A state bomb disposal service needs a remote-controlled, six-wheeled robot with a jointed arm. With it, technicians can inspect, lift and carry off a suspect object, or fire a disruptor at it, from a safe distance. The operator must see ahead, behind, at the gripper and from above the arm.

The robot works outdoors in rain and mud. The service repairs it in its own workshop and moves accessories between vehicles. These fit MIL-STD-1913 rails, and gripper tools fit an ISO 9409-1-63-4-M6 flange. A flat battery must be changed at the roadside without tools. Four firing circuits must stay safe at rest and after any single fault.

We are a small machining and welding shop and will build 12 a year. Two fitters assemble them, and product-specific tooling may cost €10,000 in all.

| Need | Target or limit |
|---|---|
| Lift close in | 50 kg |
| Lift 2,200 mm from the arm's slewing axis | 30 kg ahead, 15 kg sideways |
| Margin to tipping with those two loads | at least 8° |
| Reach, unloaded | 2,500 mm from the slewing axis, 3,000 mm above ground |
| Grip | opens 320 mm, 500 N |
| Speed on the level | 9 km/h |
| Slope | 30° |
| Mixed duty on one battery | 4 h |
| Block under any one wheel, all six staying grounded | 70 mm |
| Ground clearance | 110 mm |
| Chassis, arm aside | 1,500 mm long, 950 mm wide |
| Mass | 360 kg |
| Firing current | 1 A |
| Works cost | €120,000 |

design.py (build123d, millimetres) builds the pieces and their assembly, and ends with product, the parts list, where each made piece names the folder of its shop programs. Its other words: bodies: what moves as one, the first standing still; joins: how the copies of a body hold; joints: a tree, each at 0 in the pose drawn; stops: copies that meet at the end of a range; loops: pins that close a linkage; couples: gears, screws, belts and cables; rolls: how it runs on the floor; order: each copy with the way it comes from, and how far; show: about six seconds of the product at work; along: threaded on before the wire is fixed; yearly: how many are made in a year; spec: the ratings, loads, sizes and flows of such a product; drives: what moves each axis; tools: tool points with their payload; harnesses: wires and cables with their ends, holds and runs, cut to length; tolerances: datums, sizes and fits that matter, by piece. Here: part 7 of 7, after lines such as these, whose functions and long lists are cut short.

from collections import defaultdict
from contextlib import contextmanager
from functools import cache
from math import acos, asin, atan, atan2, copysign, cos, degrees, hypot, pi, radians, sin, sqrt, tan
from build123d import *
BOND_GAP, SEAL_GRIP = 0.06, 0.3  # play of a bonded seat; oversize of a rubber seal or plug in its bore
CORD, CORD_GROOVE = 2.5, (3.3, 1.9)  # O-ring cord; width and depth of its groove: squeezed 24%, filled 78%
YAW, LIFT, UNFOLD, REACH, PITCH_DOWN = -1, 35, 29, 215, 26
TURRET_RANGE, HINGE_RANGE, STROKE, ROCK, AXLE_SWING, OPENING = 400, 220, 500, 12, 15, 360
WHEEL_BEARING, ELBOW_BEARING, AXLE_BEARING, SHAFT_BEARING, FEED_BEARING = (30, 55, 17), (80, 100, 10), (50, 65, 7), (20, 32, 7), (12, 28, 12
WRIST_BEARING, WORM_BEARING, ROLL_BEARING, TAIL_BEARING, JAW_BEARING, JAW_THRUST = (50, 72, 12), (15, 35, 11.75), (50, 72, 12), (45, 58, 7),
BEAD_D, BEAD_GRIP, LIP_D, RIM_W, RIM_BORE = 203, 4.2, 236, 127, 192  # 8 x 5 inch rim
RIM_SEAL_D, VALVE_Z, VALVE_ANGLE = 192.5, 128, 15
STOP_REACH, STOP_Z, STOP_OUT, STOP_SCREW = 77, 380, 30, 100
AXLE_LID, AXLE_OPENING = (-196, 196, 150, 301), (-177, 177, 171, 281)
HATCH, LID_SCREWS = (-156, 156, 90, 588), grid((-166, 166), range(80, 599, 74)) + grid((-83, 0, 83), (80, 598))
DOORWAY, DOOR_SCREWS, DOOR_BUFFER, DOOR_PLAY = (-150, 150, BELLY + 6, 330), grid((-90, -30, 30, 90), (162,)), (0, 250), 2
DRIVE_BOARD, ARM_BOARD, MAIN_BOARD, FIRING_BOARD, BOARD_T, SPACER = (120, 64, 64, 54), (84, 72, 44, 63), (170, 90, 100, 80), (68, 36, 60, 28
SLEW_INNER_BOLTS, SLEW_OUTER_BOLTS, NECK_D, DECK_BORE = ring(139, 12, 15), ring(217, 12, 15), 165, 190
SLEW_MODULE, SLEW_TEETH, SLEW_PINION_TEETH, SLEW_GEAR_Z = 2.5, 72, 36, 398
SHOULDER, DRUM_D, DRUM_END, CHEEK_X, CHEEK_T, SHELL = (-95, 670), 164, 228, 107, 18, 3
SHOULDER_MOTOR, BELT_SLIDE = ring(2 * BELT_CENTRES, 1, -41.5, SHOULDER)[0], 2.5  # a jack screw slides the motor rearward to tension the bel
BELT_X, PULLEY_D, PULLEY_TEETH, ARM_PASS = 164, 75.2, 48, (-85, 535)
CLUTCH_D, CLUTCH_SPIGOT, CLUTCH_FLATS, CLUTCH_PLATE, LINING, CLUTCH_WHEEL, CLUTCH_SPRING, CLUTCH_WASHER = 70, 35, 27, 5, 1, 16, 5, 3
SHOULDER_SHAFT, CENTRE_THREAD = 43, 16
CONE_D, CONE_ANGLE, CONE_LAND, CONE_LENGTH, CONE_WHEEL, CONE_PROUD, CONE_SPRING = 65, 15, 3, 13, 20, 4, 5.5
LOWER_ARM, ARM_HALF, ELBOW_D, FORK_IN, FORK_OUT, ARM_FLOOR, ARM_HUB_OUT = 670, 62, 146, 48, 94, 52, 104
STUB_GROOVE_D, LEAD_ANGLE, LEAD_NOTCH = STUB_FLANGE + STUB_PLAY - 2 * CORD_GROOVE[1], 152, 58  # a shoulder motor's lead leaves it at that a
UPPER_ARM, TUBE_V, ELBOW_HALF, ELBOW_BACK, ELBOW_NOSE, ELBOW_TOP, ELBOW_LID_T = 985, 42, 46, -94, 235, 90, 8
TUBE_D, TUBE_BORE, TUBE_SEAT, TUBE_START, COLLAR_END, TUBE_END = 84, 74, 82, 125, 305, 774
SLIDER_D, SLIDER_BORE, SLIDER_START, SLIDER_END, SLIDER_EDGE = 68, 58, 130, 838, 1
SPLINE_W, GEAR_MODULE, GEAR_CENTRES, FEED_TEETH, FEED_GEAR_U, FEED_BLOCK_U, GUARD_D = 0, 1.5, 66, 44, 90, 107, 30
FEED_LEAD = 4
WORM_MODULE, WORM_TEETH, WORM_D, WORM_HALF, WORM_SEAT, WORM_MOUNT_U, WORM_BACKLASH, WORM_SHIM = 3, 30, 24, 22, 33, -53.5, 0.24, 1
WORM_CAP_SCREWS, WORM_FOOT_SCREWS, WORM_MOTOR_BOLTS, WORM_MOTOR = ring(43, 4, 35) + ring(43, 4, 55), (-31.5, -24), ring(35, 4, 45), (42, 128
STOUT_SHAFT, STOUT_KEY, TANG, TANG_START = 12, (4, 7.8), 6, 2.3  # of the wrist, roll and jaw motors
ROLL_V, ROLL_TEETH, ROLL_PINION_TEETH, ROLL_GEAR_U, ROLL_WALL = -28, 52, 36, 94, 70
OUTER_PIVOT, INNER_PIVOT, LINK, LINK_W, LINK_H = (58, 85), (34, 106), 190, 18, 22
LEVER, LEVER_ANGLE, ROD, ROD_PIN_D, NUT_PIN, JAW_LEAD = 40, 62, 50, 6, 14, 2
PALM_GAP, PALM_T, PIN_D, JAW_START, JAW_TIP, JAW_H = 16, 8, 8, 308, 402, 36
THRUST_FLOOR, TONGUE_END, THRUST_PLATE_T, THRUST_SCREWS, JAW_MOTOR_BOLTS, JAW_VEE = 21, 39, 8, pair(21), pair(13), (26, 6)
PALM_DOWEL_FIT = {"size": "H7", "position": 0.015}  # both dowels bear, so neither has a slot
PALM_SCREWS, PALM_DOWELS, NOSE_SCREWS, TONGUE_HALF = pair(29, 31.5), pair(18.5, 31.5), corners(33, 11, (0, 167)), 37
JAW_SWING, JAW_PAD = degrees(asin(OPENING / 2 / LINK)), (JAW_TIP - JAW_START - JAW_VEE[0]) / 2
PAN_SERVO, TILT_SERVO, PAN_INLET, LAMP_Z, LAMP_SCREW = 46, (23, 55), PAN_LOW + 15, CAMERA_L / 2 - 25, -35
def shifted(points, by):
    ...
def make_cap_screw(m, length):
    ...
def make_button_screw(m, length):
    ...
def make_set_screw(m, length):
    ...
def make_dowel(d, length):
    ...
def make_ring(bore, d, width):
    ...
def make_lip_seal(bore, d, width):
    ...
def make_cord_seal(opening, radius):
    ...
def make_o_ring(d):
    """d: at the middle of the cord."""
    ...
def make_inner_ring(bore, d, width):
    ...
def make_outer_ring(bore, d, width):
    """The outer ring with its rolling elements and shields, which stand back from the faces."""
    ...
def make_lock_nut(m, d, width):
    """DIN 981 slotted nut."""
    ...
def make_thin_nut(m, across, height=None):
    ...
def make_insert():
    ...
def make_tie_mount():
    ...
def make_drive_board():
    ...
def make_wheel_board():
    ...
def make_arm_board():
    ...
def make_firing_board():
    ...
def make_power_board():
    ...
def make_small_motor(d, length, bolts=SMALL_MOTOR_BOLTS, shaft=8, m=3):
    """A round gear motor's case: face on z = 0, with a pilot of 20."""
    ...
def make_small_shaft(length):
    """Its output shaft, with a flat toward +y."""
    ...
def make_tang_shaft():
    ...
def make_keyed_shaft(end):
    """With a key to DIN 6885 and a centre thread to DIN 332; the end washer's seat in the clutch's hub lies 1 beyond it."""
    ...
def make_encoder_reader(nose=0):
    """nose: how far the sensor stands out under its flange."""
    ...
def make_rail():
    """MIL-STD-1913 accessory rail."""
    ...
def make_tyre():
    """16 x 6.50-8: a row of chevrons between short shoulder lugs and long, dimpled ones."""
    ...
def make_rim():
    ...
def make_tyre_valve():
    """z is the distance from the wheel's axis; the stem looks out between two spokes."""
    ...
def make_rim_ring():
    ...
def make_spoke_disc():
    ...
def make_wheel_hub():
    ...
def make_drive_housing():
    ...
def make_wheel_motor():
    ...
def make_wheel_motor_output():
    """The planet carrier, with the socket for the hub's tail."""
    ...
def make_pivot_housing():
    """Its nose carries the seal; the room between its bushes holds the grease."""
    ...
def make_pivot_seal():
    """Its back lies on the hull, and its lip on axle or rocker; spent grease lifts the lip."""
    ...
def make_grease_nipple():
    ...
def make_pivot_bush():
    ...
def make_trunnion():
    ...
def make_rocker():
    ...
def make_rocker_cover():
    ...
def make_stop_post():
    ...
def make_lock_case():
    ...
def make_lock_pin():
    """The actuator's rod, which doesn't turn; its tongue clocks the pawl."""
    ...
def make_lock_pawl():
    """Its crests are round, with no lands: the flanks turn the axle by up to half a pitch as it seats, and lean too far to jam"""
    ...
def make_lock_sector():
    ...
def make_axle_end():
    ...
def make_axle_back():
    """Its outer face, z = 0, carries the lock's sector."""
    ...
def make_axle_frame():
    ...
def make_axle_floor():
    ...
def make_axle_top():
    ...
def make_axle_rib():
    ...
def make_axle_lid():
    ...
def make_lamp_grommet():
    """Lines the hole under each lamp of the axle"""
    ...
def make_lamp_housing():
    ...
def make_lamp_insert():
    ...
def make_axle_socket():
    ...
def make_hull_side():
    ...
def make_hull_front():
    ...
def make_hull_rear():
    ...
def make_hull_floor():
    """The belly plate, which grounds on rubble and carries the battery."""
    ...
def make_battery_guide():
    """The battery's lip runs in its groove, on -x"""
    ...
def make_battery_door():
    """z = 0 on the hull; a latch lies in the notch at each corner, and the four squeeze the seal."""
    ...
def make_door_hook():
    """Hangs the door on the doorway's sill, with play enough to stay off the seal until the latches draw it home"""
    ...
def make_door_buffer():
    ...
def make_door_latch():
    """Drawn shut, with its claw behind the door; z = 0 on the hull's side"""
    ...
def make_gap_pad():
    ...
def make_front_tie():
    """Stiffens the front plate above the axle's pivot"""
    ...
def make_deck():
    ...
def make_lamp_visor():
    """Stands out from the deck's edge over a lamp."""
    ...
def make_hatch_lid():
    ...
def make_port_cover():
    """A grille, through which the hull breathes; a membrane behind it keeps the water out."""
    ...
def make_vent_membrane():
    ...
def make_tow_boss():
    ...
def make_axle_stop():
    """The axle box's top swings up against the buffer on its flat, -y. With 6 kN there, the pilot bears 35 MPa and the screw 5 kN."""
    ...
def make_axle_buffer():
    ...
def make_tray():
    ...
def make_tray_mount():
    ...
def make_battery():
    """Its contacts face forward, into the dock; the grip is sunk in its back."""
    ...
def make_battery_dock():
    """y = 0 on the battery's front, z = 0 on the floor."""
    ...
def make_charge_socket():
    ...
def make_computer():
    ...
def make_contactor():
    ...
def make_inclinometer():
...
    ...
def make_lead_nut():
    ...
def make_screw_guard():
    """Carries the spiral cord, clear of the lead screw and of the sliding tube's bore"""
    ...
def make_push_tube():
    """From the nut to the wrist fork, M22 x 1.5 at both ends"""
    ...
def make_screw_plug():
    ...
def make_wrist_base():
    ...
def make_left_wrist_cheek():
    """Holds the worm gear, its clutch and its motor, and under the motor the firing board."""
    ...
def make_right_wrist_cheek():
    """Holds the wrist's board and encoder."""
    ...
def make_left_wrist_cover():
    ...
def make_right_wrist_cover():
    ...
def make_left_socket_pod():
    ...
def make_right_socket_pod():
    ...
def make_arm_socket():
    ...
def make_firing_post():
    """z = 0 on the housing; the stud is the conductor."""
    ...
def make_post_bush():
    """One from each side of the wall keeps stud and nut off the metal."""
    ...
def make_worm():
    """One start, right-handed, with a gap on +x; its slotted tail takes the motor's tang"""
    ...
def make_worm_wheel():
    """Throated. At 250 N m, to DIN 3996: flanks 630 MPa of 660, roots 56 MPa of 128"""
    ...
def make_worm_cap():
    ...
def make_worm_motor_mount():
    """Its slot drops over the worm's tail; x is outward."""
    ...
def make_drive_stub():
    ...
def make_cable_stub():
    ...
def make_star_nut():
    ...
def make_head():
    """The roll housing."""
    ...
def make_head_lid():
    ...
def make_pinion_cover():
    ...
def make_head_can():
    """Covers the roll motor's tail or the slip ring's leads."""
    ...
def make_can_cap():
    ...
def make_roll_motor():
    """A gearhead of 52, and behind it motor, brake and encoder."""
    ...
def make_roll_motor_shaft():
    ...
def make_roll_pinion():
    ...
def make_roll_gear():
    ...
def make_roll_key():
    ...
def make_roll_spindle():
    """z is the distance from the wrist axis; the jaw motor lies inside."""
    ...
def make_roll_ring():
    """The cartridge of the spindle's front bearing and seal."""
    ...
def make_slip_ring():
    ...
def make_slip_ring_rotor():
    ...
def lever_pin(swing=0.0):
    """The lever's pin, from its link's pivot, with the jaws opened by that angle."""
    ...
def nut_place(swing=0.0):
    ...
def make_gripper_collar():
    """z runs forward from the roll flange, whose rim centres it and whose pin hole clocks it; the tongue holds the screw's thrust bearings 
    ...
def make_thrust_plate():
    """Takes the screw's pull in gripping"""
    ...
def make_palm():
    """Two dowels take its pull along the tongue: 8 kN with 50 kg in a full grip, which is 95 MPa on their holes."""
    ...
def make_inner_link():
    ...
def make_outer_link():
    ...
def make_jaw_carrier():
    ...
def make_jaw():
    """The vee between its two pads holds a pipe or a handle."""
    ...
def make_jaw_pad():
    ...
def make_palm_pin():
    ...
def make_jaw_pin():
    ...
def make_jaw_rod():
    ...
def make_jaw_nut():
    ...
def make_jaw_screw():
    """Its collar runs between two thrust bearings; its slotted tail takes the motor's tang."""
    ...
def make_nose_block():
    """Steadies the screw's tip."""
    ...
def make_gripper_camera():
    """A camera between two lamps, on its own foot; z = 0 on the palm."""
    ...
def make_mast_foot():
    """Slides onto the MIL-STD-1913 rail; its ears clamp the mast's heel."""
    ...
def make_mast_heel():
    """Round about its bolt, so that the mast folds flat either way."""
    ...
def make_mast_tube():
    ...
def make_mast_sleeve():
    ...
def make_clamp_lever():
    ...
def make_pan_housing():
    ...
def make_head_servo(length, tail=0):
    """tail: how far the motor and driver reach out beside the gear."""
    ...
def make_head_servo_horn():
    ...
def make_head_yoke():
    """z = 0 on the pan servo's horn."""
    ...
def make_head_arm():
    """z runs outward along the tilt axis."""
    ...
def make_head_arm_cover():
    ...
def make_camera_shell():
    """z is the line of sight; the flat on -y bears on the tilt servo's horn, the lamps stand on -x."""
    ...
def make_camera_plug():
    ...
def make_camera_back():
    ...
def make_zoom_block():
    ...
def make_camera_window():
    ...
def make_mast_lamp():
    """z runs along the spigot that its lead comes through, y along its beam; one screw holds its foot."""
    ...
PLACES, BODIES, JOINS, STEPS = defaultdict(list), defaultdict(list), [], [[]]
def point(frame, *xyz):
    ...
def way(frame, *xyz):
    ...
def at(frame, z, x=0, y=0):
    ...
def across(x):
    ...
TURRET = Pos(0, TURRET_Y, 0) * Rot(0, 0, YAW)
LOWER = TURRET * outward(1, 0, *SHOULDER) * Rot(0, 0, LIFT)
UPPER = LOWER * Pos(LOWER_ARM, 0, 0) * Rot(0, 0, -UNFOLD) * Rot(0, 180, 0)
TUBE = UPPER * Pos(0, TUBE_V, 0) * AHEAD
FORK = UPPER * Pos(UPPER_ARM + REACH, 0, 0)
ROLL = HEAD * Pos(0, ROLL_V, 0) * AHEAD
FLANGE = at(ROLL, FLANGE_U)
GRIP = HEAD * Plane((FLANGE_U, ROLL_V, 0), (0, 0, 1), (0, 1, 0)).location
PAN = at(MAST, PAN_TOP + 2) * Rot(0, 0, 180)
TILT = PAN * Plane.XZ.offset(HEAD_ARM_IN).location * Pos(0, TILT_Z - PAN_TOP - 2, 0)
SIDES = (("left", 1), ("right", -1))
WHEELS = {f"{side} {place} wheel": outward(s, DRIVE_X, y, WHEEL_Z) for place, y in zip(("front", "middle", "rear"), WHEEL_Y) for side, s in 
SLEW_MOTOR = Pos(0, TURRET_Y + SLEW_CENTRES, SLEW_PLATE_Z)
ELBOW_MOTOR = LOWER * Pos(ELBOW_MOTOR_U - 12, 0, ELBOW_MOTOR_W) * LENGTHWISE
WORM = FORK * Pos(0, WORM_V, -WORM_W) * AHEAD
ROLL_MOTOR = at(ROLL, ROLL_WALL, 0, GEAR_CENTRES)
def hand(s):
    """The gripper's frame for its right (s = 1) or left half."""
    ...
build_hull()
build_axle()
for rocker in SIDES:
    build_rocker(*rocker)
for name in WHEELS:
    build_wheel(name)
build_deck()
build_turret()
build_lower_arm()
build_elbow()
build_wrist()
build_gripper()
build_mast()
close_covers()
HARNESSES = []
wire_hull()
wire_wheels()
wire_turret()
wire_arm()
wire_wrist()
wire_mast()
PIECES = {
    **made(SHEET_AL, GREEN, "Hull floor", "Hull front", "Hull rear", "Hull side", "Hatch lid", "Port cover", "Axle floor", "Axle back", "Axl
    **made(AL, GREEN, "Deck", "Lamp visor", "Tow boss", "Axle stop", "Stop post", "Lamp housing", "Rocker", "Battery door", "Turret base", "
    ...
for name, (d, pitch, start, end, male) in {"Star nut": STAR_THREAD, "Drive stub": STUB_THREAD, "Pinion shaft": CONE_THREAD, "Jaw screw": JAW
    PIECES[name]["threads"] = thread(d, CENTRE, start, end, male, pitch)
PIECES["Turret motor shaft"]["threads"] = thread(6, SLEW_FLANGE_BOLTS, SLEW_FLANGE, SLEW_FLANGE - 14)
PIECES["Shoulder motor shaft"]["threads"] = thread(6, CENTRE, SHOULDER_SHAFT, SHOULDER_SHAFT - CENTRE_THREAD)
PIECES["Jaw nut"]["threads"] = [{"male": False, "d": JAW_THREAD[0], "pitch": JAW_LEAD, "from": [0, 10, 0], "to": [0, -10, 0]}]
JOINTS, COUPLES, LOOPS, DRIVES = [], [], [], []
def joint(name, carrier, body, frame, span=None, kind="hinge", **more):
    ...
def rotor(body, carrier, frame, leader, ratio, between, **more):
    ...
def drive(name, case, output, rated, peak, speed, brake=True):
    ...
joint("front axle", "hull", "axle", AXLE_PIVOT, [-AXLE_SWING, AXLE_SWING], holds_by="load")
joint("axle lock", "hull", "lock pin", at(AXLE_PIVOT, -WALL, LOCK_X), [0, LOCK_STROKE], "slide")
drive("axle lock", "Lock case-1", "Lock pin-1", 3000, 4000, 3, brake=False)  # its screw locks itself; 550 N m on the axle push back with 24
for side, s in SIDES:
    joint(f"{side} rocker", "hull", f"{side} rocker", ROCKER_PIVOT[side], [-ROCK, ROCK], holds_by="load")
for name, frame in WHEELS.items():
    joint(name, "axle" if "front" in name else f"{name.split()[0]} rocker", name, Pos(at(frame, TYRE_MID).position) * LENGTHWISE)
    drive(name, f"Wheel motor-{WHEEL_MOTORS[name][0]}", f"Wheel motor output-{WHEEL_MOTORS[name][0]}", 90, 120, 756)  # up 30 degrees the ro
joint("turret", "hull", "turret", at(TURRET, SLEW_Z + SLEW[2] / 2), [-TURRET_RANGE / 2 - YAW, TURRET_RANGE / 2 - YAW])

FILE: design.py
rotor("turret pinion", "hull", SLEW_MOTOR, "turret", -SLEW_TEETH / SLEW_PINION_TEETH, ["Slewing pinion-1", "Slewing gear-1"])
drive("turret", "Turret motor-1", "Turret motor shaft-1", 450, 600, 22)
joint("shoulder", "turret", "lower arm", LOWER, [-LIFT, HINGE_RANGE - LIFT])
for k, (side, s) in enumerate(SIDES, 1):
    plane = TURRET * across(s * BELT_X)
    rotor(f"{side} reducer pulley", "turret", at(plane, 0, *SHOULDER), "shoulder", -133, [f"Shoulder reducer input-{k}", f"Shoulder reducer output-{k}"], unit=True)
    rotor(f"{side} motor pulley", "turret", at(plane, 0, *SHOULDER_MOTOR), f"{side} reducer pulley", None, [f"Clutch pulley-{k}", f"Reducer pulley-{k}"], belt=f"Belt-{k}")
drive("shoulder", "Shoulder motor-1", "Shoulder motor shaft-1", 1500, 1640, 11)  # two motors share it, 2 x 8 N m x 133 x 0.72, below their clutches' slip at 2010, and one is named
joint("elbow", "lower arm", "upper arm", UPPER, [-UNFOLD, HINGE_RANGE - UNFOLD])
rotor("elbow shaft", "lower arm", at(UPPER, -45), "elbow", 161, ["Wave generator-1", "Circular spline-1"], unit=True)
rotor("elbow clutch", "lower arm", ELBOW_MOTOR, "elbow shaft", 1, ["Bevel input-1", "Bevel output-1"], unit=True)
drive("elbow", "Elbow motor-1", "Elbow motor shaft-1", 950, 1070, 11)  # 8.5 N m x 161 x 0.7; the coupling slips at 9.5 x 161 = 1530
joint("telescope", "upper arm", "slider", at(TUBE, TUBE_END), [-REACH, STROKE - REACH], "slide")
rotor("lead screw", "upper arm", at(TUBE, FEED_BLOCK_U), "telescope", -360 / FEED_LEAD, ["Lead screw-1", "Lead nut-1"], unit=True)
rotor("feed pinion", "upper arm", at(TUBE, FEED_BLOCK_U, 0, -GEAR_CENTRES), "lead screw", -1, ["Feed pinion-1", "Feed gear-1"])
drive("telescope", "Feed motor-1", "Feed motor shaft-1", 3200, 3600, 30)  # 2 pi x 2.7 N m x 0.8 / 4 mm; dry guides under full load ask 2600
joint("wrist", "slider", "head", FORK, [PITCH_DOWN - HINGE_RANGE / 2, PITCH_DOWN + HINGE_RANGE / 2])
rotor("worm", "slider", WORM, "wrist", WORM_TEETH, ["Worm-1", "Worm wheel-1"])
drive("wrist", "Worm motor-1", "Worm motor shaft-1", 260, 320, 14)  # 15 N m x 30 x 0.58; 50 kg ask 251
joint("gripper roll", "head", "gripper", at(ROLL, ROLL_GEAR_U))
rotor("roll pinion", "head", ROLL_MOTOR, "gripper roll", -ROLL_TEETH / ROLL_PINION_TEETH, ["Roll pinion-1", "Roll gear-1"])
drive("gripper roll", "Roll motor-1", "Roll motor shaft-1", 40, 60, 90)
JAW_STROKE = round(nut_place(JAW_SWING) - nut_place(), 1)
joint("jaws", "gripper", "jaw nut", at(FLANGE, nut_place()), [0, JAW_STROKE], "slide")
rotor("jaw screw", "gripper", at(FLANGE, 160), "jaws", -360 / JAW_LEAD, ["Jaw screw-1", "Jaw nut-1"])
drive("jaws", "Jaw motor-1", "Jaw motor shaft-1", 5800, 7500, 3, brake=False)  # at the nut, up to a friction of 0.16: 600 N at the jaws; the screw locks itself
for side, s in (("right", 1), ("left", -1)):
    frame = hand(s)
    joint(f"{side} rod", "jaw nut", f"{side} rod", at(frame, 0, NUT_PIN, nut_place()))
    joint(f"{side} outer link", "gripper", f"{side} outer link", at(frame, 0, *OUTER_PIVOT))
    joint(f"{side} inner link", "gripper", f"{side} inner link", at(frame, 0, *INNER_PIVOT))
    joint(f"{side} jaw", f"{side} outer link", f"{side} jaw", at(frame, 0, OUTER_PIVOT[0], OUTER_PIVOT[1] + LINK))
    LOOPS.append({"between": [f"{side} rod", f"{side} outer link"], "at": point(frame, *shifted([lever_pin()], OUTER_PIVOT)[0], 0), "axis": way(frame, 0, 0, 1)})
    LOOPS.append({"between": [f"{side} inner link", f"{side} jaw"], "at": point(frame, INNER_PIVOT[0], INNER_PIVOT[1] + LINK, 0), "axis": way(frame, 0, 0, 1)})
joint("pan", "upper arm", "camera head", PAN, [-360, 0])
drive("pan", "Head servo-1", "Head servo horn-1", 3, 5, 45, brake=False)
joint("tilt", "camera head", "camera", TILT, [-120, 0])
drive("tilt", "Tilt servo-1", "Tilt servo horn-1", 3, 5, 45, brake=False)

SHOWN = ("roll", "turret", "shoulder", "elbow", "telescope", "wrist", "gripper roll", "jaws", "pan", "tilt")
SHOW = [
    (400, 0, 0, 0, 0, 0, 0, 40, -180, -105, 1.5),
    (400, 0, 45, 28, 150, -10, 0, 40, -180, -105, 1.5),
    (400, 0, 45, 28, 150, -10, 0, 12, -180, -105, 0.7),
    (400, 0, 35, 65, -150, 15, 90, 12, -180, -100, 1.5),
    (100, 70, 35, 65, -150, 15, 180, 12, -180, -100, 1.5),
    (0, 0, 0, 0, 0, 0, 0, 0, 0, 0, 1.5),
]


def copies(piece, part):
    return [place * part for place in PLACES[piece]]


if __name__ == "__main__":
    assembly = Compound(children=[
        *copies("Hull floor", make_hull_floor()),  # Hull floor
        *copies("Hull front", make_hull_front()),  # Hull front
        *copies("Hull rear", make_hull_rear()),  # Hull rear
        *copies("Hull side", make_hull_side()),  # Hull side
        *copies("Tray mount", make_tray_mount()),  # Tray mount
        *copies("Tray", make_tray()),  # Tray
        *copies("Board spacer", make_ring(3.2, 6, SPACER)),  # Board spacer
        *copies("Drive board", make_drive_board()),  # Drive board
        *copies("Power board", make_power_board()),  # Power board
        *copies("Computer", make_computer()),  # Computer
        *copies("Contactor", make_contactor()),  # Contactor
        *copies("Pivot housing", make_pivot_housing()),  # Pivot housing
        *copies("Pivot bush", make_pivot_bush()),  # Pivot bush
        *copies("Thin nut M12", make_thin_nut(12, 18)),  # Thin nut M12
        *copies("Lock case", make_lock_case()),  # Lock case
        *copies("Lock pin", make_lock_pin()),  # Lock pin
        *copies("Front tie", make_front_tie()),  # Front tie
        *copies("Driving camera", make_driving_camera()),  # Driving camera
        *copies("Hull lamp", make_marker_lamp()),  # Hull lamp
        *copies("Tail lamp", make_marker_lamp()),  # Tail lamp
        *copies("Port cover", make_port_cover()),  # Port cover
        *copies("Hull socket", make_hull_socket()),  # Hull socket
        *copies("Tow boss", make_tow_boss()),  # Tow boss
        *copies("Eye bolt", make_eye_bolt()),  # Eye bolt
        *copies("Key switch", make_key_switch()),  # Key switch
        *copies("Fine nut M12", make_thin_nut(12, 18)),  # Fine nut M12
        *copies("Handle", make_handle()),  # Handle
        *copies("Stop post", make_stop_post()),  # Stop post
        *copies("Stop screw", make_cap_screw(10, STOP_SCREW)),  # Stop screw
        *copies("Thin nut M10", make_thin_nut(10, 16)),  # Thin nut M10
        *copies("Axle floor", make_axle_floor()),  # Axle floor
        *copies("Axle back", make_axle_back()),  # Axle back
        *copies("Axle frame", make_axle_frame()),  # Axle frame
        *copies("Axle top", make_axle_top()),  # Axle top
        *copies("Axle end", make_axle_end()),  # Axle end
        *copies("Axle rib", make_axle_rib()),  # Axle rib
        *copies("Lamp housing", make_lamp_housing()),  # Lamp housing
        *copies("Lamp insert", make_lamp_insert()),  # Lamp insert
        *copies("Axle socket", make_axle_socket()),  # Axle socket
        *copies("Trunnion", make_trunnion()),  # Trunnion
        *copies("Drive housing", make_drive_housing()),  # Drive housing
        *copies("Wheel bearing outer", make_outer_ring(*WHEEL_BEARING)),  # Wheel bearing outer
        *copies("Wheel bearing inner", make_inner_ring(*WHEEL_BEARING)),  # Wheel bearing inner
        *copies("Wheel seal", make_lip_seal(40, 55, 7)),  # Wheel seal
        *copies("Wheel hub", make_wheel_hub()),  # Wheel hub
        *copies("Lock nut M30", make_lock_nut(30, 45, 7)),  # Lock nut M30
        *copies("Wheel motor", make_wheel_motor()),  # Wheel motor
        *copies("Wheel motor output", make_wheel_motor_output()),  # Wheel motor output
        *copies("Lock nut M45", make_lock_nut(45, 65, 10)),  # Lock nut M45
        *copies("Rocker", make_rocker()),  # Rocker
        *copies("Rocker cover", make_rocker_cover()),  # Rocker cover
        *copies("Rim", make_rim()),  # Rim
        *copies("Tyre valve", make_tyre_valve()),  # Tyre valve
        *copies("Tyre", make_tyre()),  # Tyre
        *copies("Rim seal", make_o_ring(RIM_SEAL_D)),  # Rim seal
        *copies("Rim ring", make_rim_ring()),  # Rim ring
        *copies("Spoke disc", make_spoke_disc()),  # Spoke disc
        *copies("Deck", make_deck()),  # Deck
        *copies("Slewing outer ring", make_slewing_outer_ring()),  # Slewing outer ring
        *copies("Slewing inner ring", make_slewing_inner_ring()),  # Slewing inner ring
        *copies("Slewing gear", make_slewing_gear()),  # Slewing gear
        *copies("Turret encoder ring", make_ring(110 + BOND_GAP, 120, 7)),  # Turret encoder ring
        *copies("Slewing post", make_slewing_post()),  # Slewing post
        *copies("Slewing plate", make_slewing_plate()),  # Slewing plate
        *copies("Turret motor", make_turret_motor()),  # Turret motor
        *copies("Turret motor shaft", make_turret_motor_shaft()),  # Turret motor shaft
        *copies("Clutch hub", make_clutch_hub()),  # Clutch hub
        *copies("End washer", make_ring(6.6, 22, 2)),  # End washer
        *copies("Clutch lining", make_ring(CLUTCH_SPIGOT, CLUTCH_D, LINING)),  # Clutch lining
        *copies("Slewing pinion", make_slewing_pinion()),  # Slewing pinion
        *copies("Clutch plate", make_clutch_plate()),  # Clutch plate
        *copies("Disc spring", make_ring(31, 63, CONE_SPRING)),  # Disc spring
        *copies("Encoder reader", make_encoder_reader()),  # Encoder reader
        *copies("Turret seal", make_lip_seal(NECK_D, DECK_BORE, 12)),  # Turret seal
        *copies("Turret neck", make_turret_neck()),  # Turret neck
        *copies("Turret base", make_turret_base()),  # Turret base
        *copies("Turret cheek", make_turret_cheek()),  # Turret cheek
        *copies("Radio", make_radio()),  # Radio
        *copies("Turret tie", make_turret_tie()),  # Turret tie
        *copies("Shoulder motor", make_shoulder_motor()),  # Shoulder motor
        *copies("Shoulder motor shaft", make_keyed_shaft(SHOULDER_SHAFT)),  # Shoulder motor shaft
        *copies("Turret hood", make_turret_hood()),  # Turret hood
        *copies("Arm bridge", make_arm_bridge()),  # Arm bridge
        *copies("Left arm cheek", make_left_arm_cheek()),  # Left arm cheek
        *copies("Hub ring", make_hub_ring()),  # Hub ring
        *copies("Right arm cheek", make_right_arm_cheek()),  # Right arm cheek
        *copies("Arm board", make_arm_board()),  # Arm board
        *copies("Shoulder reducer", make_shoulder_reducer()),  # Shoulder reducer
        *copies("Shoulder reducer output", make_shoulder_reducer_output()),  # Shoulder reducer output
        *copies("Shoulder reducer input", make_shoulder_reducer_input()),  # Shoulder reducer input
        *copies("Shoulder stub", make_shoulder_stub()),  # Shoulder stub
        *copies("Reducer pulley", make_reducer_pulley()),  # Reducer pulley
        *copies("Clutch pulley", make_clutch_pulley()),  # Clutch pulley
        *copies("Wave spring", make_ring(36, 71, CLUTCH_SPRING)),  # Wave spring
        *copies("Belt", make_belt()),  # Belt
        *copies("Shoulder encoder ring", make_ring(28 + BOND_GAP, 40, 6)),  # Shoulder encoder ring
        *copies("Reader bracket", make_reader_bracket()),  # Reader bracket
        *copies("Elbow housing", make_elbow_housing()),  # Elbow housing
        *copies("Thrust washer", make_thrust_washer()),  # Thrust washer
        *copies("Elbow bearing outer", make_outer_ring(*ELBOW_BEARING)),  # Elbow bearing outer
        *copies("Elbow bearing inner", make_inner_ring(*ELBOW_BEARING)),  # Elbow bearing inner
        *copies("Elbow hub", make_elbow_hub()),  # Elbow hub
        *copies("Shaft bearing outer", make_outer_ring(*SHAFT_BEARING)),  # Shaft bearing outer
        *copies("Shaft bearing inner", make_inner_ring(*SHAFT_BEARING)),  # Shaft bearing inner
        *copies("Flexspline", make_flexspline()),  # Flexspline
        *copies("Spline cover", make_spline_cover()),  # Spline cover
        *copies("Flexspline ring", make_flexspline_ring()),  # Flexspline ring
        *copies("Circular spline", make_circular_spline()),  # Circular spline
        *copies("Wave generator", make_wave_generator()),  # Wave generator
        *copies("Feed block", make_feed_block()),  # Feed block
        *copies("Feed bearing outer", make_outer_ring(*FEED_BEARING)),  # Feed bearing outer
        *copies("Feed bearing inner", make_inner_ring(*FEED_BEARING)),  # Feed bearing inner
        *copies("Bearing retainer", make_bearing_retainer()),  # Bearing retainer
        *copies("Feed motor", make_small_motor(36, 88)),  # Feed motor
        *copies("Feed motor shaft", make_small_shaft(25)),  # Feed motor shaft
        *copies("Feed pinion", make_feed_pinion()),  # Feed pinion
        *copies("Feed gear", make_feed_gear()),  # Feed gear
        *copies("Lead screw", make_lead_screw()),  # Lead screw
        *copies("Lead nut", make_lead_nut()),  # Lead nut
        *copies("Push tube", make_push_tube()),  # Push tube
        *copies("Screw guard", make_screw_guard()),  # Screw guard
        *copies("Outer tube", make_outer_tube()),  # Outer tube
        *copies("Elbow lid", make_elbow_lid()),  # Elbow lid
        *copies("Axle bearing outer", make_outer_ring(*AXLE_BEARING)),  # Axle bearing outer
        *copies("Axle bearing inner", make_inner_ring(*AXLE_BEARING)),  # Axle bearing inner
        *copies("Elbow encoder ring", make_ring(82, 102, 2)),  # Elbow encoder ring
        *copies("Pull dowel", make_dowel(6.01, 20)),  # Pull dowel
        *copies("Elbow shaft", make_elbow_shaft()),  # Elbow shaft
        *copies("Elbow axle", make_elbow_axle()),  # Elbow axle
        *copies("Elbow motor mount", make_elbow_motor_mount()),  # Elbow motor mount
        *copies("Elbow motor", make_small_motor(46, 150)),  # Elbow motor
        *copies("Elbow motor shaft", make_small_shaft(36)),  # Elbow motor shaft
        *copies("Slip coupling", make_slip_coupling()),  # Slip coupling
        *copies("Bevel gearbox", make_bevel_gearbox()),  # Bevel gearbox

        *copies("Bevel output", make_bevel_output()),  # Bevel output
        *copies("Bevel input", make_small_shaft(64)),  # Bevel input
        *copies("Sliding tube", make_sliding_tube()),  # Sliding tube
        *copies("Rear guide", make_rear_guide()),  # Rear guide
        *copies("Front guide", make_front_guide()),  # Front guide
        *copies("Tube gland", make_tube_gland()),  # Tube gland
        *copies("Wiper", make_ring(SLIDER_D - 1, 78 + 2 * SEAL_GRIP, 7)),  # Wiper
        *copies("Telescope key", make_telescope_key()),  # Telescope key
        *copies("Wrist base", make_wrist_base()),  # Wrist base
        *copies("Left wrist cheek", make_left_wrist_cheek()),  # Left wrist cheek
        *copies("Wrist bearing outer", make_outer_ring(*WRIST_BEARING)),  # Wrist bearing outer
        *copies("Wrist bearing inner", make_inner_ring(*WRIST_BEARING)),  # Wrist bearing inner
        *copies("Worm bearing outer", make_outer_ring(*WORM_BEARING)),  # Worm bearing outer
        *copies("Worm bearing inner", make_inner_ring(*WORM_BEARING)),  # Worm bearing inner
        *copies("Worm", make_worm()),  # Worm
        *copies("Worm cap", make_worm_cap()),  # Worm cap
        *copies("Worm motor mount", make_worm_motor_mount()),  # Worm motor mount
        *copies("Worm motor", make_small_motor(*WORM_MOTOR, WORM_MOTOR_BOLTS, STOUT_SHAFT, 4)),  # Worm motor
        *copies("Worm motor shaft", make_tang_shaft()),  # Worm motor shaft
        *copies("Head", make_head()),  # Head
        *copies("Roll pinion", make_roll_pinion()),  # Roll pinion
        *copies("Roll motor", make_roll_motor()),  # Roll motor
        *copies("Roll motor shaft", make_roll_motor_shaft()),  # Roll motor shaft
        *copies("Pinion cover", make_pinion_cover()),  # Pinion cover
        *copies("Tail bearing outer", make_outer_ring(*TAIL_BEARING)),  # Tail bearing outer
        *copies("Tail bearing inner", make_inner_ring(*TAIL_BEARING)),  # Tail bearing inner
        *copies("Roll ring", make_roll_ring()),  # Roll ring
        *copies("Roll bearing outer", make_outer_ring(*ROLL_BEARING)),  # Roll bearing outer
        *copies("Roll bearing inner", make_inner_ring(*ROLL_BEARING)),  # Roll bearing inner
        *copies("Roll seal", make_lip_seal(55, 68, 8)),  # Roll seal
        *copies("Roll spindle", make_roll_spindle()),  # Roll spindle
        *copies("Roll key", make_roll_key()),  # Roll key
        *copies("Roll gear", make_roll_gear()),  # Roll gear
        *copies("Lock nut M50", make_lock_nut(50, 70, 11)),  # Lock nut M50
        *copies("Slip ring", make_slip_ring()),  # Slip ring
        *copies("Slip ring rotor", make_slip_ring_rotor()),  # Slip ring rotor
        *copies("Head can", make_head_can()),  # Head can
        *copies("Can cap", make_can_cap()),  # Can cap
        *copies("Drive stub", make_drive_stub()),  # Drive stub
        *copies("Cable stub", make_cable_stub()),  # Cable stub
        *copies("Worm wheel", make_worm_wheel()),  # Worm wheel
        *copies("Star nut", make_star_nut()),  # Star nut
        *copies("Right wrist cheek", make_right_wrist_cheek()),  # Right wrist cheek
        *copies("Wrist encoder ring", make_ring(WRIST_BEARING[0] + BOND_GAP, 61, 5)),  # Wrist encoder ring
        *copies("Gripper collar", make_gripper_collar()),  # Gripper collar
        *copies("Jaw motor", make_small_motor(32, 92, JAW_MOTOR_BOLTS, STOUT_SHAFT)),  # Jaw motor
        *copies("Jaw motor shaft", make_tang_shaft()),  # Jaw motor shaft
        *copies("Jaw screw", make_jaw_screw()),  # Jaw screw
        *copies("Jaw nut", make_jaw_nut()),  # Jaw nut
        *copies("Nose block", make_nose_block()),  # Nose block
        *copies("Jaw bearing outer", make_outer_ring(*JAW_BEARING)),  # Jaw bearing outer
        *copies("Jaw bearing inner", make_inner_ring(*JAW_BEARING)),  # Jaw bearing inner
        *copies("Outer link", make_outer_link()),  # Outer link
        *copies("Inner link", make_inner_link()),  # Inner link
        *copies("Rod pin", make_dowel(ROD_PIN_D, 30)),  # Rod pin
        *copies("Jaw rod", make_jaw_rod()),  # Jaw rod
        *copies("Jaw carrier", make_jaw_carrier()),  # Jaw carrier
        *copies("Jaw", make_jaw()),  # Jaw
        *copies("Jaw pad", make_jaw_pad()),  # Jaw pad
        *copies("Jaw pin", make_jaw_pin()),  # Jaw pin
        *copies("Palm pin", make_palm_pin()),  # Palm pin
        *copies("Palm", make_palm()),  # Palm
        *copies("Gripper camera", make_gripper_camera()),  # Gripper camera
        *copies("Rail packing", make_rail_packing()),  # Rail packing
        *copies("Rail", make_rail()),  # Rail
        *copies("Mast foot", make_mast_foot()),  # Mast foot
        *copies("Mast heel", make_mast_heel()),  # Mast heel
        *copies("Mast tube", make_mast_tube()),  # Mast tube
        *copies("Mast sleeve", make_mast_sleeve()),  # Mast sleeve
        *copies("Clamp lever", make_clamp_lever()),  # Clamp lever
        *copies("Head arm", make_head_arm()),  # Head arm
        *copies("Head servo", make_head_servo(PAN_SERVO)),  # Head servo
        *copies("Head servo horn", make_head_servo_horn()),  # Head servo horn
        *copies("Camera shell", make_camera_shell()),  # Camera shell
        *copies("Cable bush", make_ring(4.4, 7 + SEAL_GRIP, 5)),  # Cable bush
        *copies("Camera plug", make_camera_plug()),  # Camera plug
        *copies("Camera window", make_camera_window()),  # Camera window
        *copies("Mast lamp", make_mast_lamp()),  # Mast lamp
        *copies("Camera back", make_camera_back()),  # Camera back
        *copies("Zoom block", make_zoom_block()),  # Zoom block
        *copies("Pan housing", make_pan_housing()),  # Pan housing
        *copies("Head yoke", make_head_yoke()),  # Head yoke
        *copies("Head arm cover", make_head_arm_cover()),  # Head arm cover
        *copies("Axle seal", make_cord_seal(AXLE_OPENING, 12)),  # Axle seal
        *copies("Axle lid", make_axle_lid()),  # Axle lid
        *copies("Battery", make_battery()),  # Battery
        *copies("Hatch seal", make_cord_seal(HATCH, 20)),  # Hatch seal
        *copies("Hatch lid", make_hatch_lid()),  # Hatch lid
        *copies("Stop button", make_stop_button()),  # Stop button
        *copies("Stop contacts", make_stop_contacts()),  # Stop contacts
        *copies("Arm rest", make_arm_rest()),  # Arm rest
        *copies("Thin nut M8", make_thin_nut(8, 13)),  # Thin nut M8
        *copies("Left fairing", make_left_fairing()),  # Left fairing
        *copies("Insert M5", make_insert()),  # Insert M5
        *copies("Aerial", make_aerial()),  # Aerial
        *copies("Right fairing", make_right_fairing()),  # Right fairing
        *copies("Front post", make_front_post()),  # Front post
        *copies("Rear post", make_rear_post()),  # Rear post
        *copies("Arm cover", make_arm_cover()),  # Arm cover
        *copies("Accessory block", make_accessory_block()),  # Accessory block
        *copies("Elbow cap", make_elbow_cap()),  # Elbow cap
        *copies("Left wrist cover", make_left_wrist_cover()),  # Left wrist cover
        *copies("Left socket pod", make_left_socket_pod()),  # Left socket pod
        *copies("Arm socket", make_arm_socket()),  # Arm socket
        *copies("Red post", make_firing_post()),  # Red post
        *copies("Black post", make_firing_post()),  # Black post
        *copies("Right wrist cover", make_right_wrist_cover()),  # Right wrist cover
        *copies("Right socket pod", make_right_socket_pod()),  # Right socket pod
        *copies("Back box", make_back_box()),  # Back box
        *copies("Head lid", make_head_lid()),  # Head lid
        *copies("Mast socket", make_mast_socket()),  # Mast socket
        *copies("Elbow reader", make_encoder_reader(ARM_FLOOR - ELBOW_HALF - 1)),  # Elbow reader
        *copies("Dowel 6x14", make_dowel(6.01, 14)),  # Dowel 6x14
        *copies("Dowel 8x20", make_dowel(8.01, 20)),  # Dowel 8x20
        *copies("Screw plug", make_screw_plug()),  # Screw plug
        *copies("Clutch cone", make_clutch_cone()),  # Clutch cone
        *copies("Wrist seal", make_lip_seal(48, 62, 7)),  # Wrist seal
        *copies("Thrust bearing", make_ring(*JAW_THRUST)),  # Thrust bearing
        *copies("Thrust plate", make_thrust_plate()),  # Thrust plate
        *copies("Lock pawl", make_lock_pawl()),  # Lock pawl
        *copies("Lock sector", make_lock_sector()),  # Lock sector
        *copies("Battery guide", make_battery_guide()),  # Battery guide
        *copies("Battery dock", make_battery_dock()),  # Battery dock
        *copies("Battery door", make_battery_door()),  # Battery door
        *copies("Door seal", make_cord_seal(DOORWAY, 8)),  # Door seal
        *copies("Charge socket", make_charge_socket()),  # Charge socket
        *copies("Gap pad", make_gap_pad()),  # Gap pad
        *copies("Wheel board", make_wheel_board()),  # Wheel board
        *copies("Firing board", make_firing_board()),  # Firing board
        *copies("Pinion shaft", make_pinion_shaft()),  # Pinion shaft
        *copies("Turret panel", make_turret_panel()),  # Turret panel
        *copies("Jack block", make_jack_block()),  # Jack block
        *copies("Washer M5", make_ring(5.3, 10, 1)),  # Washer M5
        *copies("Tilt servo", make_head_servo(*TILT_SERVO)),  # Tilt servo
        *copies("Tilt servo horn", make_head_servo_horn()),  # Tilt servo horn
        *copies("Door hook", make_door_hook()),  # Door hook
        *copies("Door buffer", make_door_buffer()),  # Door buffer
        *copies("Door latch", make_door_latch()),  # Door latch
        *copies("Lamp visor", make_lamp_visor()),  # Lamp visor
        *copies("Pilot lamp", make_pilot_lamp()),  # Pilot lamp
        *copies("Arm cushion", make_arm_cushion()),  # Arm cushion
        *copies("Plain arm cover", make_plain_arm_cover()),  # Plain arm cover
        *copies("Lamp grommet", make_lamp_grommet()),  # Lamp grommet
        *copies("Post bush", make_post_bush()),  # Post bush
        *copies("Thin nut M4", make_thin_nut(4, 7, 2.2)),  # Thin nut M4
        *copies("Axle stop", make_axle_stop()),  # Axle stop
        *copies("Axle buffer", make_axle_buffer()),  # Axle buffer
        *copies("Stop washer", make_ring(10.5, 30, 2.5)),  # Stop washer
        *copies("Pivot seal", make_pivot_seal()),  # Pivot seal
        *copies("Grease nipple", make_grease_nipple()),  # Grease nipple
        *copies("Clamp ring", make_clamp_ring()),  # Clamp ring
        *copies("Elbow quill", make_elbow_quill()),  # Elbow quill
        *copies("Backing washer", make_backing_washer()),  # Backing washer
        *copies("Stub seal", make_o_ring(STUB_GROOVE_D + CORD)),  # Stub seal
        *copies("Turret kerb", make_turret_kerb()),  # Turret kerb
        *copies("Hood gasket", make_hood_gasket()),  # Hood gasket
        *copies("Inclinometer", make_inclinometer()),  # Inclinometer
        *copies("Drain valve", make_drain_valve()),  # Drain valve
        *copies("Arming switch", make_key_switch()),  # Arming switch
        *copies("Worm shim", make_ring(25, WORM_BEARING[1] - 0.15, WORM_SHIM)),  # Worm shim
        *copies("Vent membrane", make_vent_membrane()),  # Vent membrane
        *copies("Tie mount", make_tie_mount()),  # Tie mount
        *copies("Button screw M3x8", make_button_screw(3, 8)),  # Button screw M3x8
        *copies("Button screw M3x16", make_button_screw(3, 16)),  # Button screw M3x16
        *copies("Button screw M4x8", make_button_screw(4, 8)),  # Button screw M4x8
        *copies("Button screw M4x10", make_button_screw(4, 10)),  # Button screw M4x10
        *copies("Button screw M4x12", make_button_screw(4, 12)),  # Button screw M4x12
        *copies("Button screw M4x20", make_button_screw(4, 20)),  # Button screw M4x20
        *copies("Button screw M5x8", make_button_screw(5, 8)),  # Button screw M5x8
        *copies("Button screw M5x12", make_button_screw(5, 12)),  # Button screw M5x12
        *copies("Button screw M5x16", make_button_screw(5, 16)),  # Button screw M5x16
        *copies("Button screw M5x20", make_button_screw(5, 20)),  # Button screw M5x20
        *copies("Button screw M6x12", make_button_screw(6, 12)),  # Button screw M6x12
        *copies("Button screw M6x16", make_button_screw(6, 16)),  # Button screw M6x16
        *copies("Button screw M6x20", make_button_screw(6, 20)),  # Button screw M6x20
        *copies("Button screw M8x10", make_button_screw(8, 10)),  # Button screw M8x10
        *copies("Button screw M8x25", make_button_screw(8, 25)),  # Button screw M8x25
        *copies("Cap screw M3x8", make_cap_screw(3, 8)),  # Cap screw M3x8
        *copies("Cap screw M3x10", make_cap_screw(3, 10)),  # Cap screw M3x10
        *copies("Cap screw M3x12", make_cap_screw(3, 12)),  # Cap screw M3x12
        *copies("Cap screw M4x6", make_cap_screw(4, 6)),  # Cap screw M4x6
        *copies("Cap screw M4x10", make_cap_screw(4, 10)),  # Cap screw M4x10
        *copies("Cap screw M4x12", make_cap_screw(4, 12)),  # Cap screw M4x12
        *copies("Cap screw M4x14", make_cap_screw(4, 14)),  # Cap screw M4x14
        *copies("Cap screw M4x16", make_cap_screw(4, 16)),  # Cap screw M4x16
        *copies("Cap screw M4x20", make_cap_screw(4, 20)),  # Cap screw M4x20
        *copies("Cap screw M4x30", make_cap_screw(4, 30)),  # Cap screw M4x30
        *copies("Cap screw M5x12", make_cap_screw(5, 12)),  # Cap screw M5x12
        *copies("Cap screw M5x16", make_cap_screw(5, 16)),  # Cap screw M5x16
        *copies("Cap screw M5x20", make_cap_screw(5, 20)),  # Cap screw M5x20
        *copies("Cap screw M5x30", make_cap_screw(5, 30)),  # Cap screw M5x30
        *copies("Cap screw M5x50", make_cap_screw(5, 50)),  # Cap screw M5x50
        *copies("Cap screw M6x8", make_cap_screw(6, 8)),  # Cap screw M6x8
        *copies("Cap screw M6x10", make_cap_screw(6, 10)),  # Cap screw M6x10
        *copies("Cap screw M6x14", make_cap_screw(6, 14)),  # Cap screw M6x14
        *copies("Cap screw M6x16", make_cap_screw(6, 16)),  # Cap screw M6x16
        *copies("Cap screw M6x20", make_cap_screw(6, 20)),  # Cap screw M6x20
        *copies("Cap screw M6x25", make_cap_screw(6, 25)),  # Cap screw M6x25
        *copies("Cap screw M6x30", make_cap_screw(6, 30)),  # Cap screw M6x30
        *copies("Cap screw M8x16", make_cap_screw(8, 16)),  # Cap screw M8x16
        *copies("Cap screw M8x20", make_cap_screw(8, 20)),  # Cap screw M8x20
        *copies("Cap screw M8x30", make_cap_screw(8, 30)),  # Cap screw M8x30
        *copies("Cap screw M8x40", make_cap_screw(8, 40)),  # Cap screw M8x40
        *copies("Cap screw M8x45", make_cap_screw(8, 45)),  # Cap screw M8x45
        *copies("Cap screw M8x100", make_cap_screw(8, 100)),  # Cap screw M8x100
        *copies("Cap screw M10x20", make_cap_screw(10, 20)),  # Cap screw M10x20
        *copies("Cap screw M10x25", make_cap_screw(10, 25)),  # Cap screw M10x25
        *copies("Set screw M3x5", make_set_screw(3, 5)),  # Set screw M3x5
        *copies("Set screw M4x5", make_set_screw(4, 5)),  # Set screw M4x5
        *copies("Set screw M4x6", make_set_screw(4, 6)),  # Set screw M4x6
        *copies("Set screw M4x10", make_set_screw(4, 10)),  # Set screw M4x10
        *copies("Set screw M4x16", make_set_screw(4, 16)),  # Set screw M4x16
        *copies("Set screw M5x6", make_set_screw(5, 6)),  # Set screw M5x6
        *copies("Set screw M5x8", make_set_screw(5, 8)),  # Set screw M5x8
        *copies("Set screw M5x20", make_set_screw(5, 20)),  # Set screw M5x20
        *copies("Set screw M8x8", make_set_screw(8, 8)),  # Set screw M8x8
    ])

product = {
    "name": "Six-wheeled bomb disposal robot",
    "yearly": 12,
    "pieces": PIECES,
    "bodies": dict(BODIES),
    "joins": JOINS,
    "joints": JOINTS,
    "couples": COUPLES,
    "loops": LOOPS,
    "drives": DRIVES,
    "stops": [{"joint": "front axle", "at": s * AXLE_SWING, "between": ["Axle top-1", f"Axle buffer-{k}"]} for k, s in enumerate((-1, 1), 1)]
    + [{"joint": f"{side} rocker", "at": s * ROCK, "between": [f"Rocker-{k}", f"Stop screw-{2 * k - (s < 0)}"]} for k, (side, _) in enumerate(SIDES, 1) for s in (1, -1)],
    "tools": [{"on": "Gripper collar-1", "at": point(GRIP, 0, (JAW_START + JAW_TIP) / 2, 0), "payload_kg": 30}],  # 2200 from the turret: 14 degrees from tipping ahead, and 11 with 15 kg to the side; 50 kg close in
    "rolls": {"along": [0, -1, 0], "wheels": [[name, f"Tyre-{k}"] for k, name in enumerate(WHEELS, 1)]},
    "tolerances": {
        "Palm": {"general": "ISO 2768-mK", "features": [{"at": [x, y, PALM_GAP + PALM_T / 2], **PALM_DOWEL_FIT} for x, y in PALM_DOWELS]},
        "Gripper collar": {"general": "ISO 2768-mK", "features": [{"at": [x, s * (PALM_GAP - 3), z], **PALM_DOWEL_FIT} for x, z in PALM_DOWELS for s in (1, -1)]},
    },
    "order": STEPS[0],
    "harnesses": HARNESSES,
    "show": [{"move": dict(zip(SHOWN, pose)), "seconds": seconds} for *pose, seconds in SHOW],
    "spec": {"grams": 320000, "volts": 48, "run_hours": 4, "flows": [{"of": "air", "bar": 1.5, "in": point(PLACES["Tyre valve"][0], 0, 38, 70), "out": point(PLACES["Tyre valve"][0], 0, 0, BEAD_D / 2 + 2), "bore": 2}]},
}
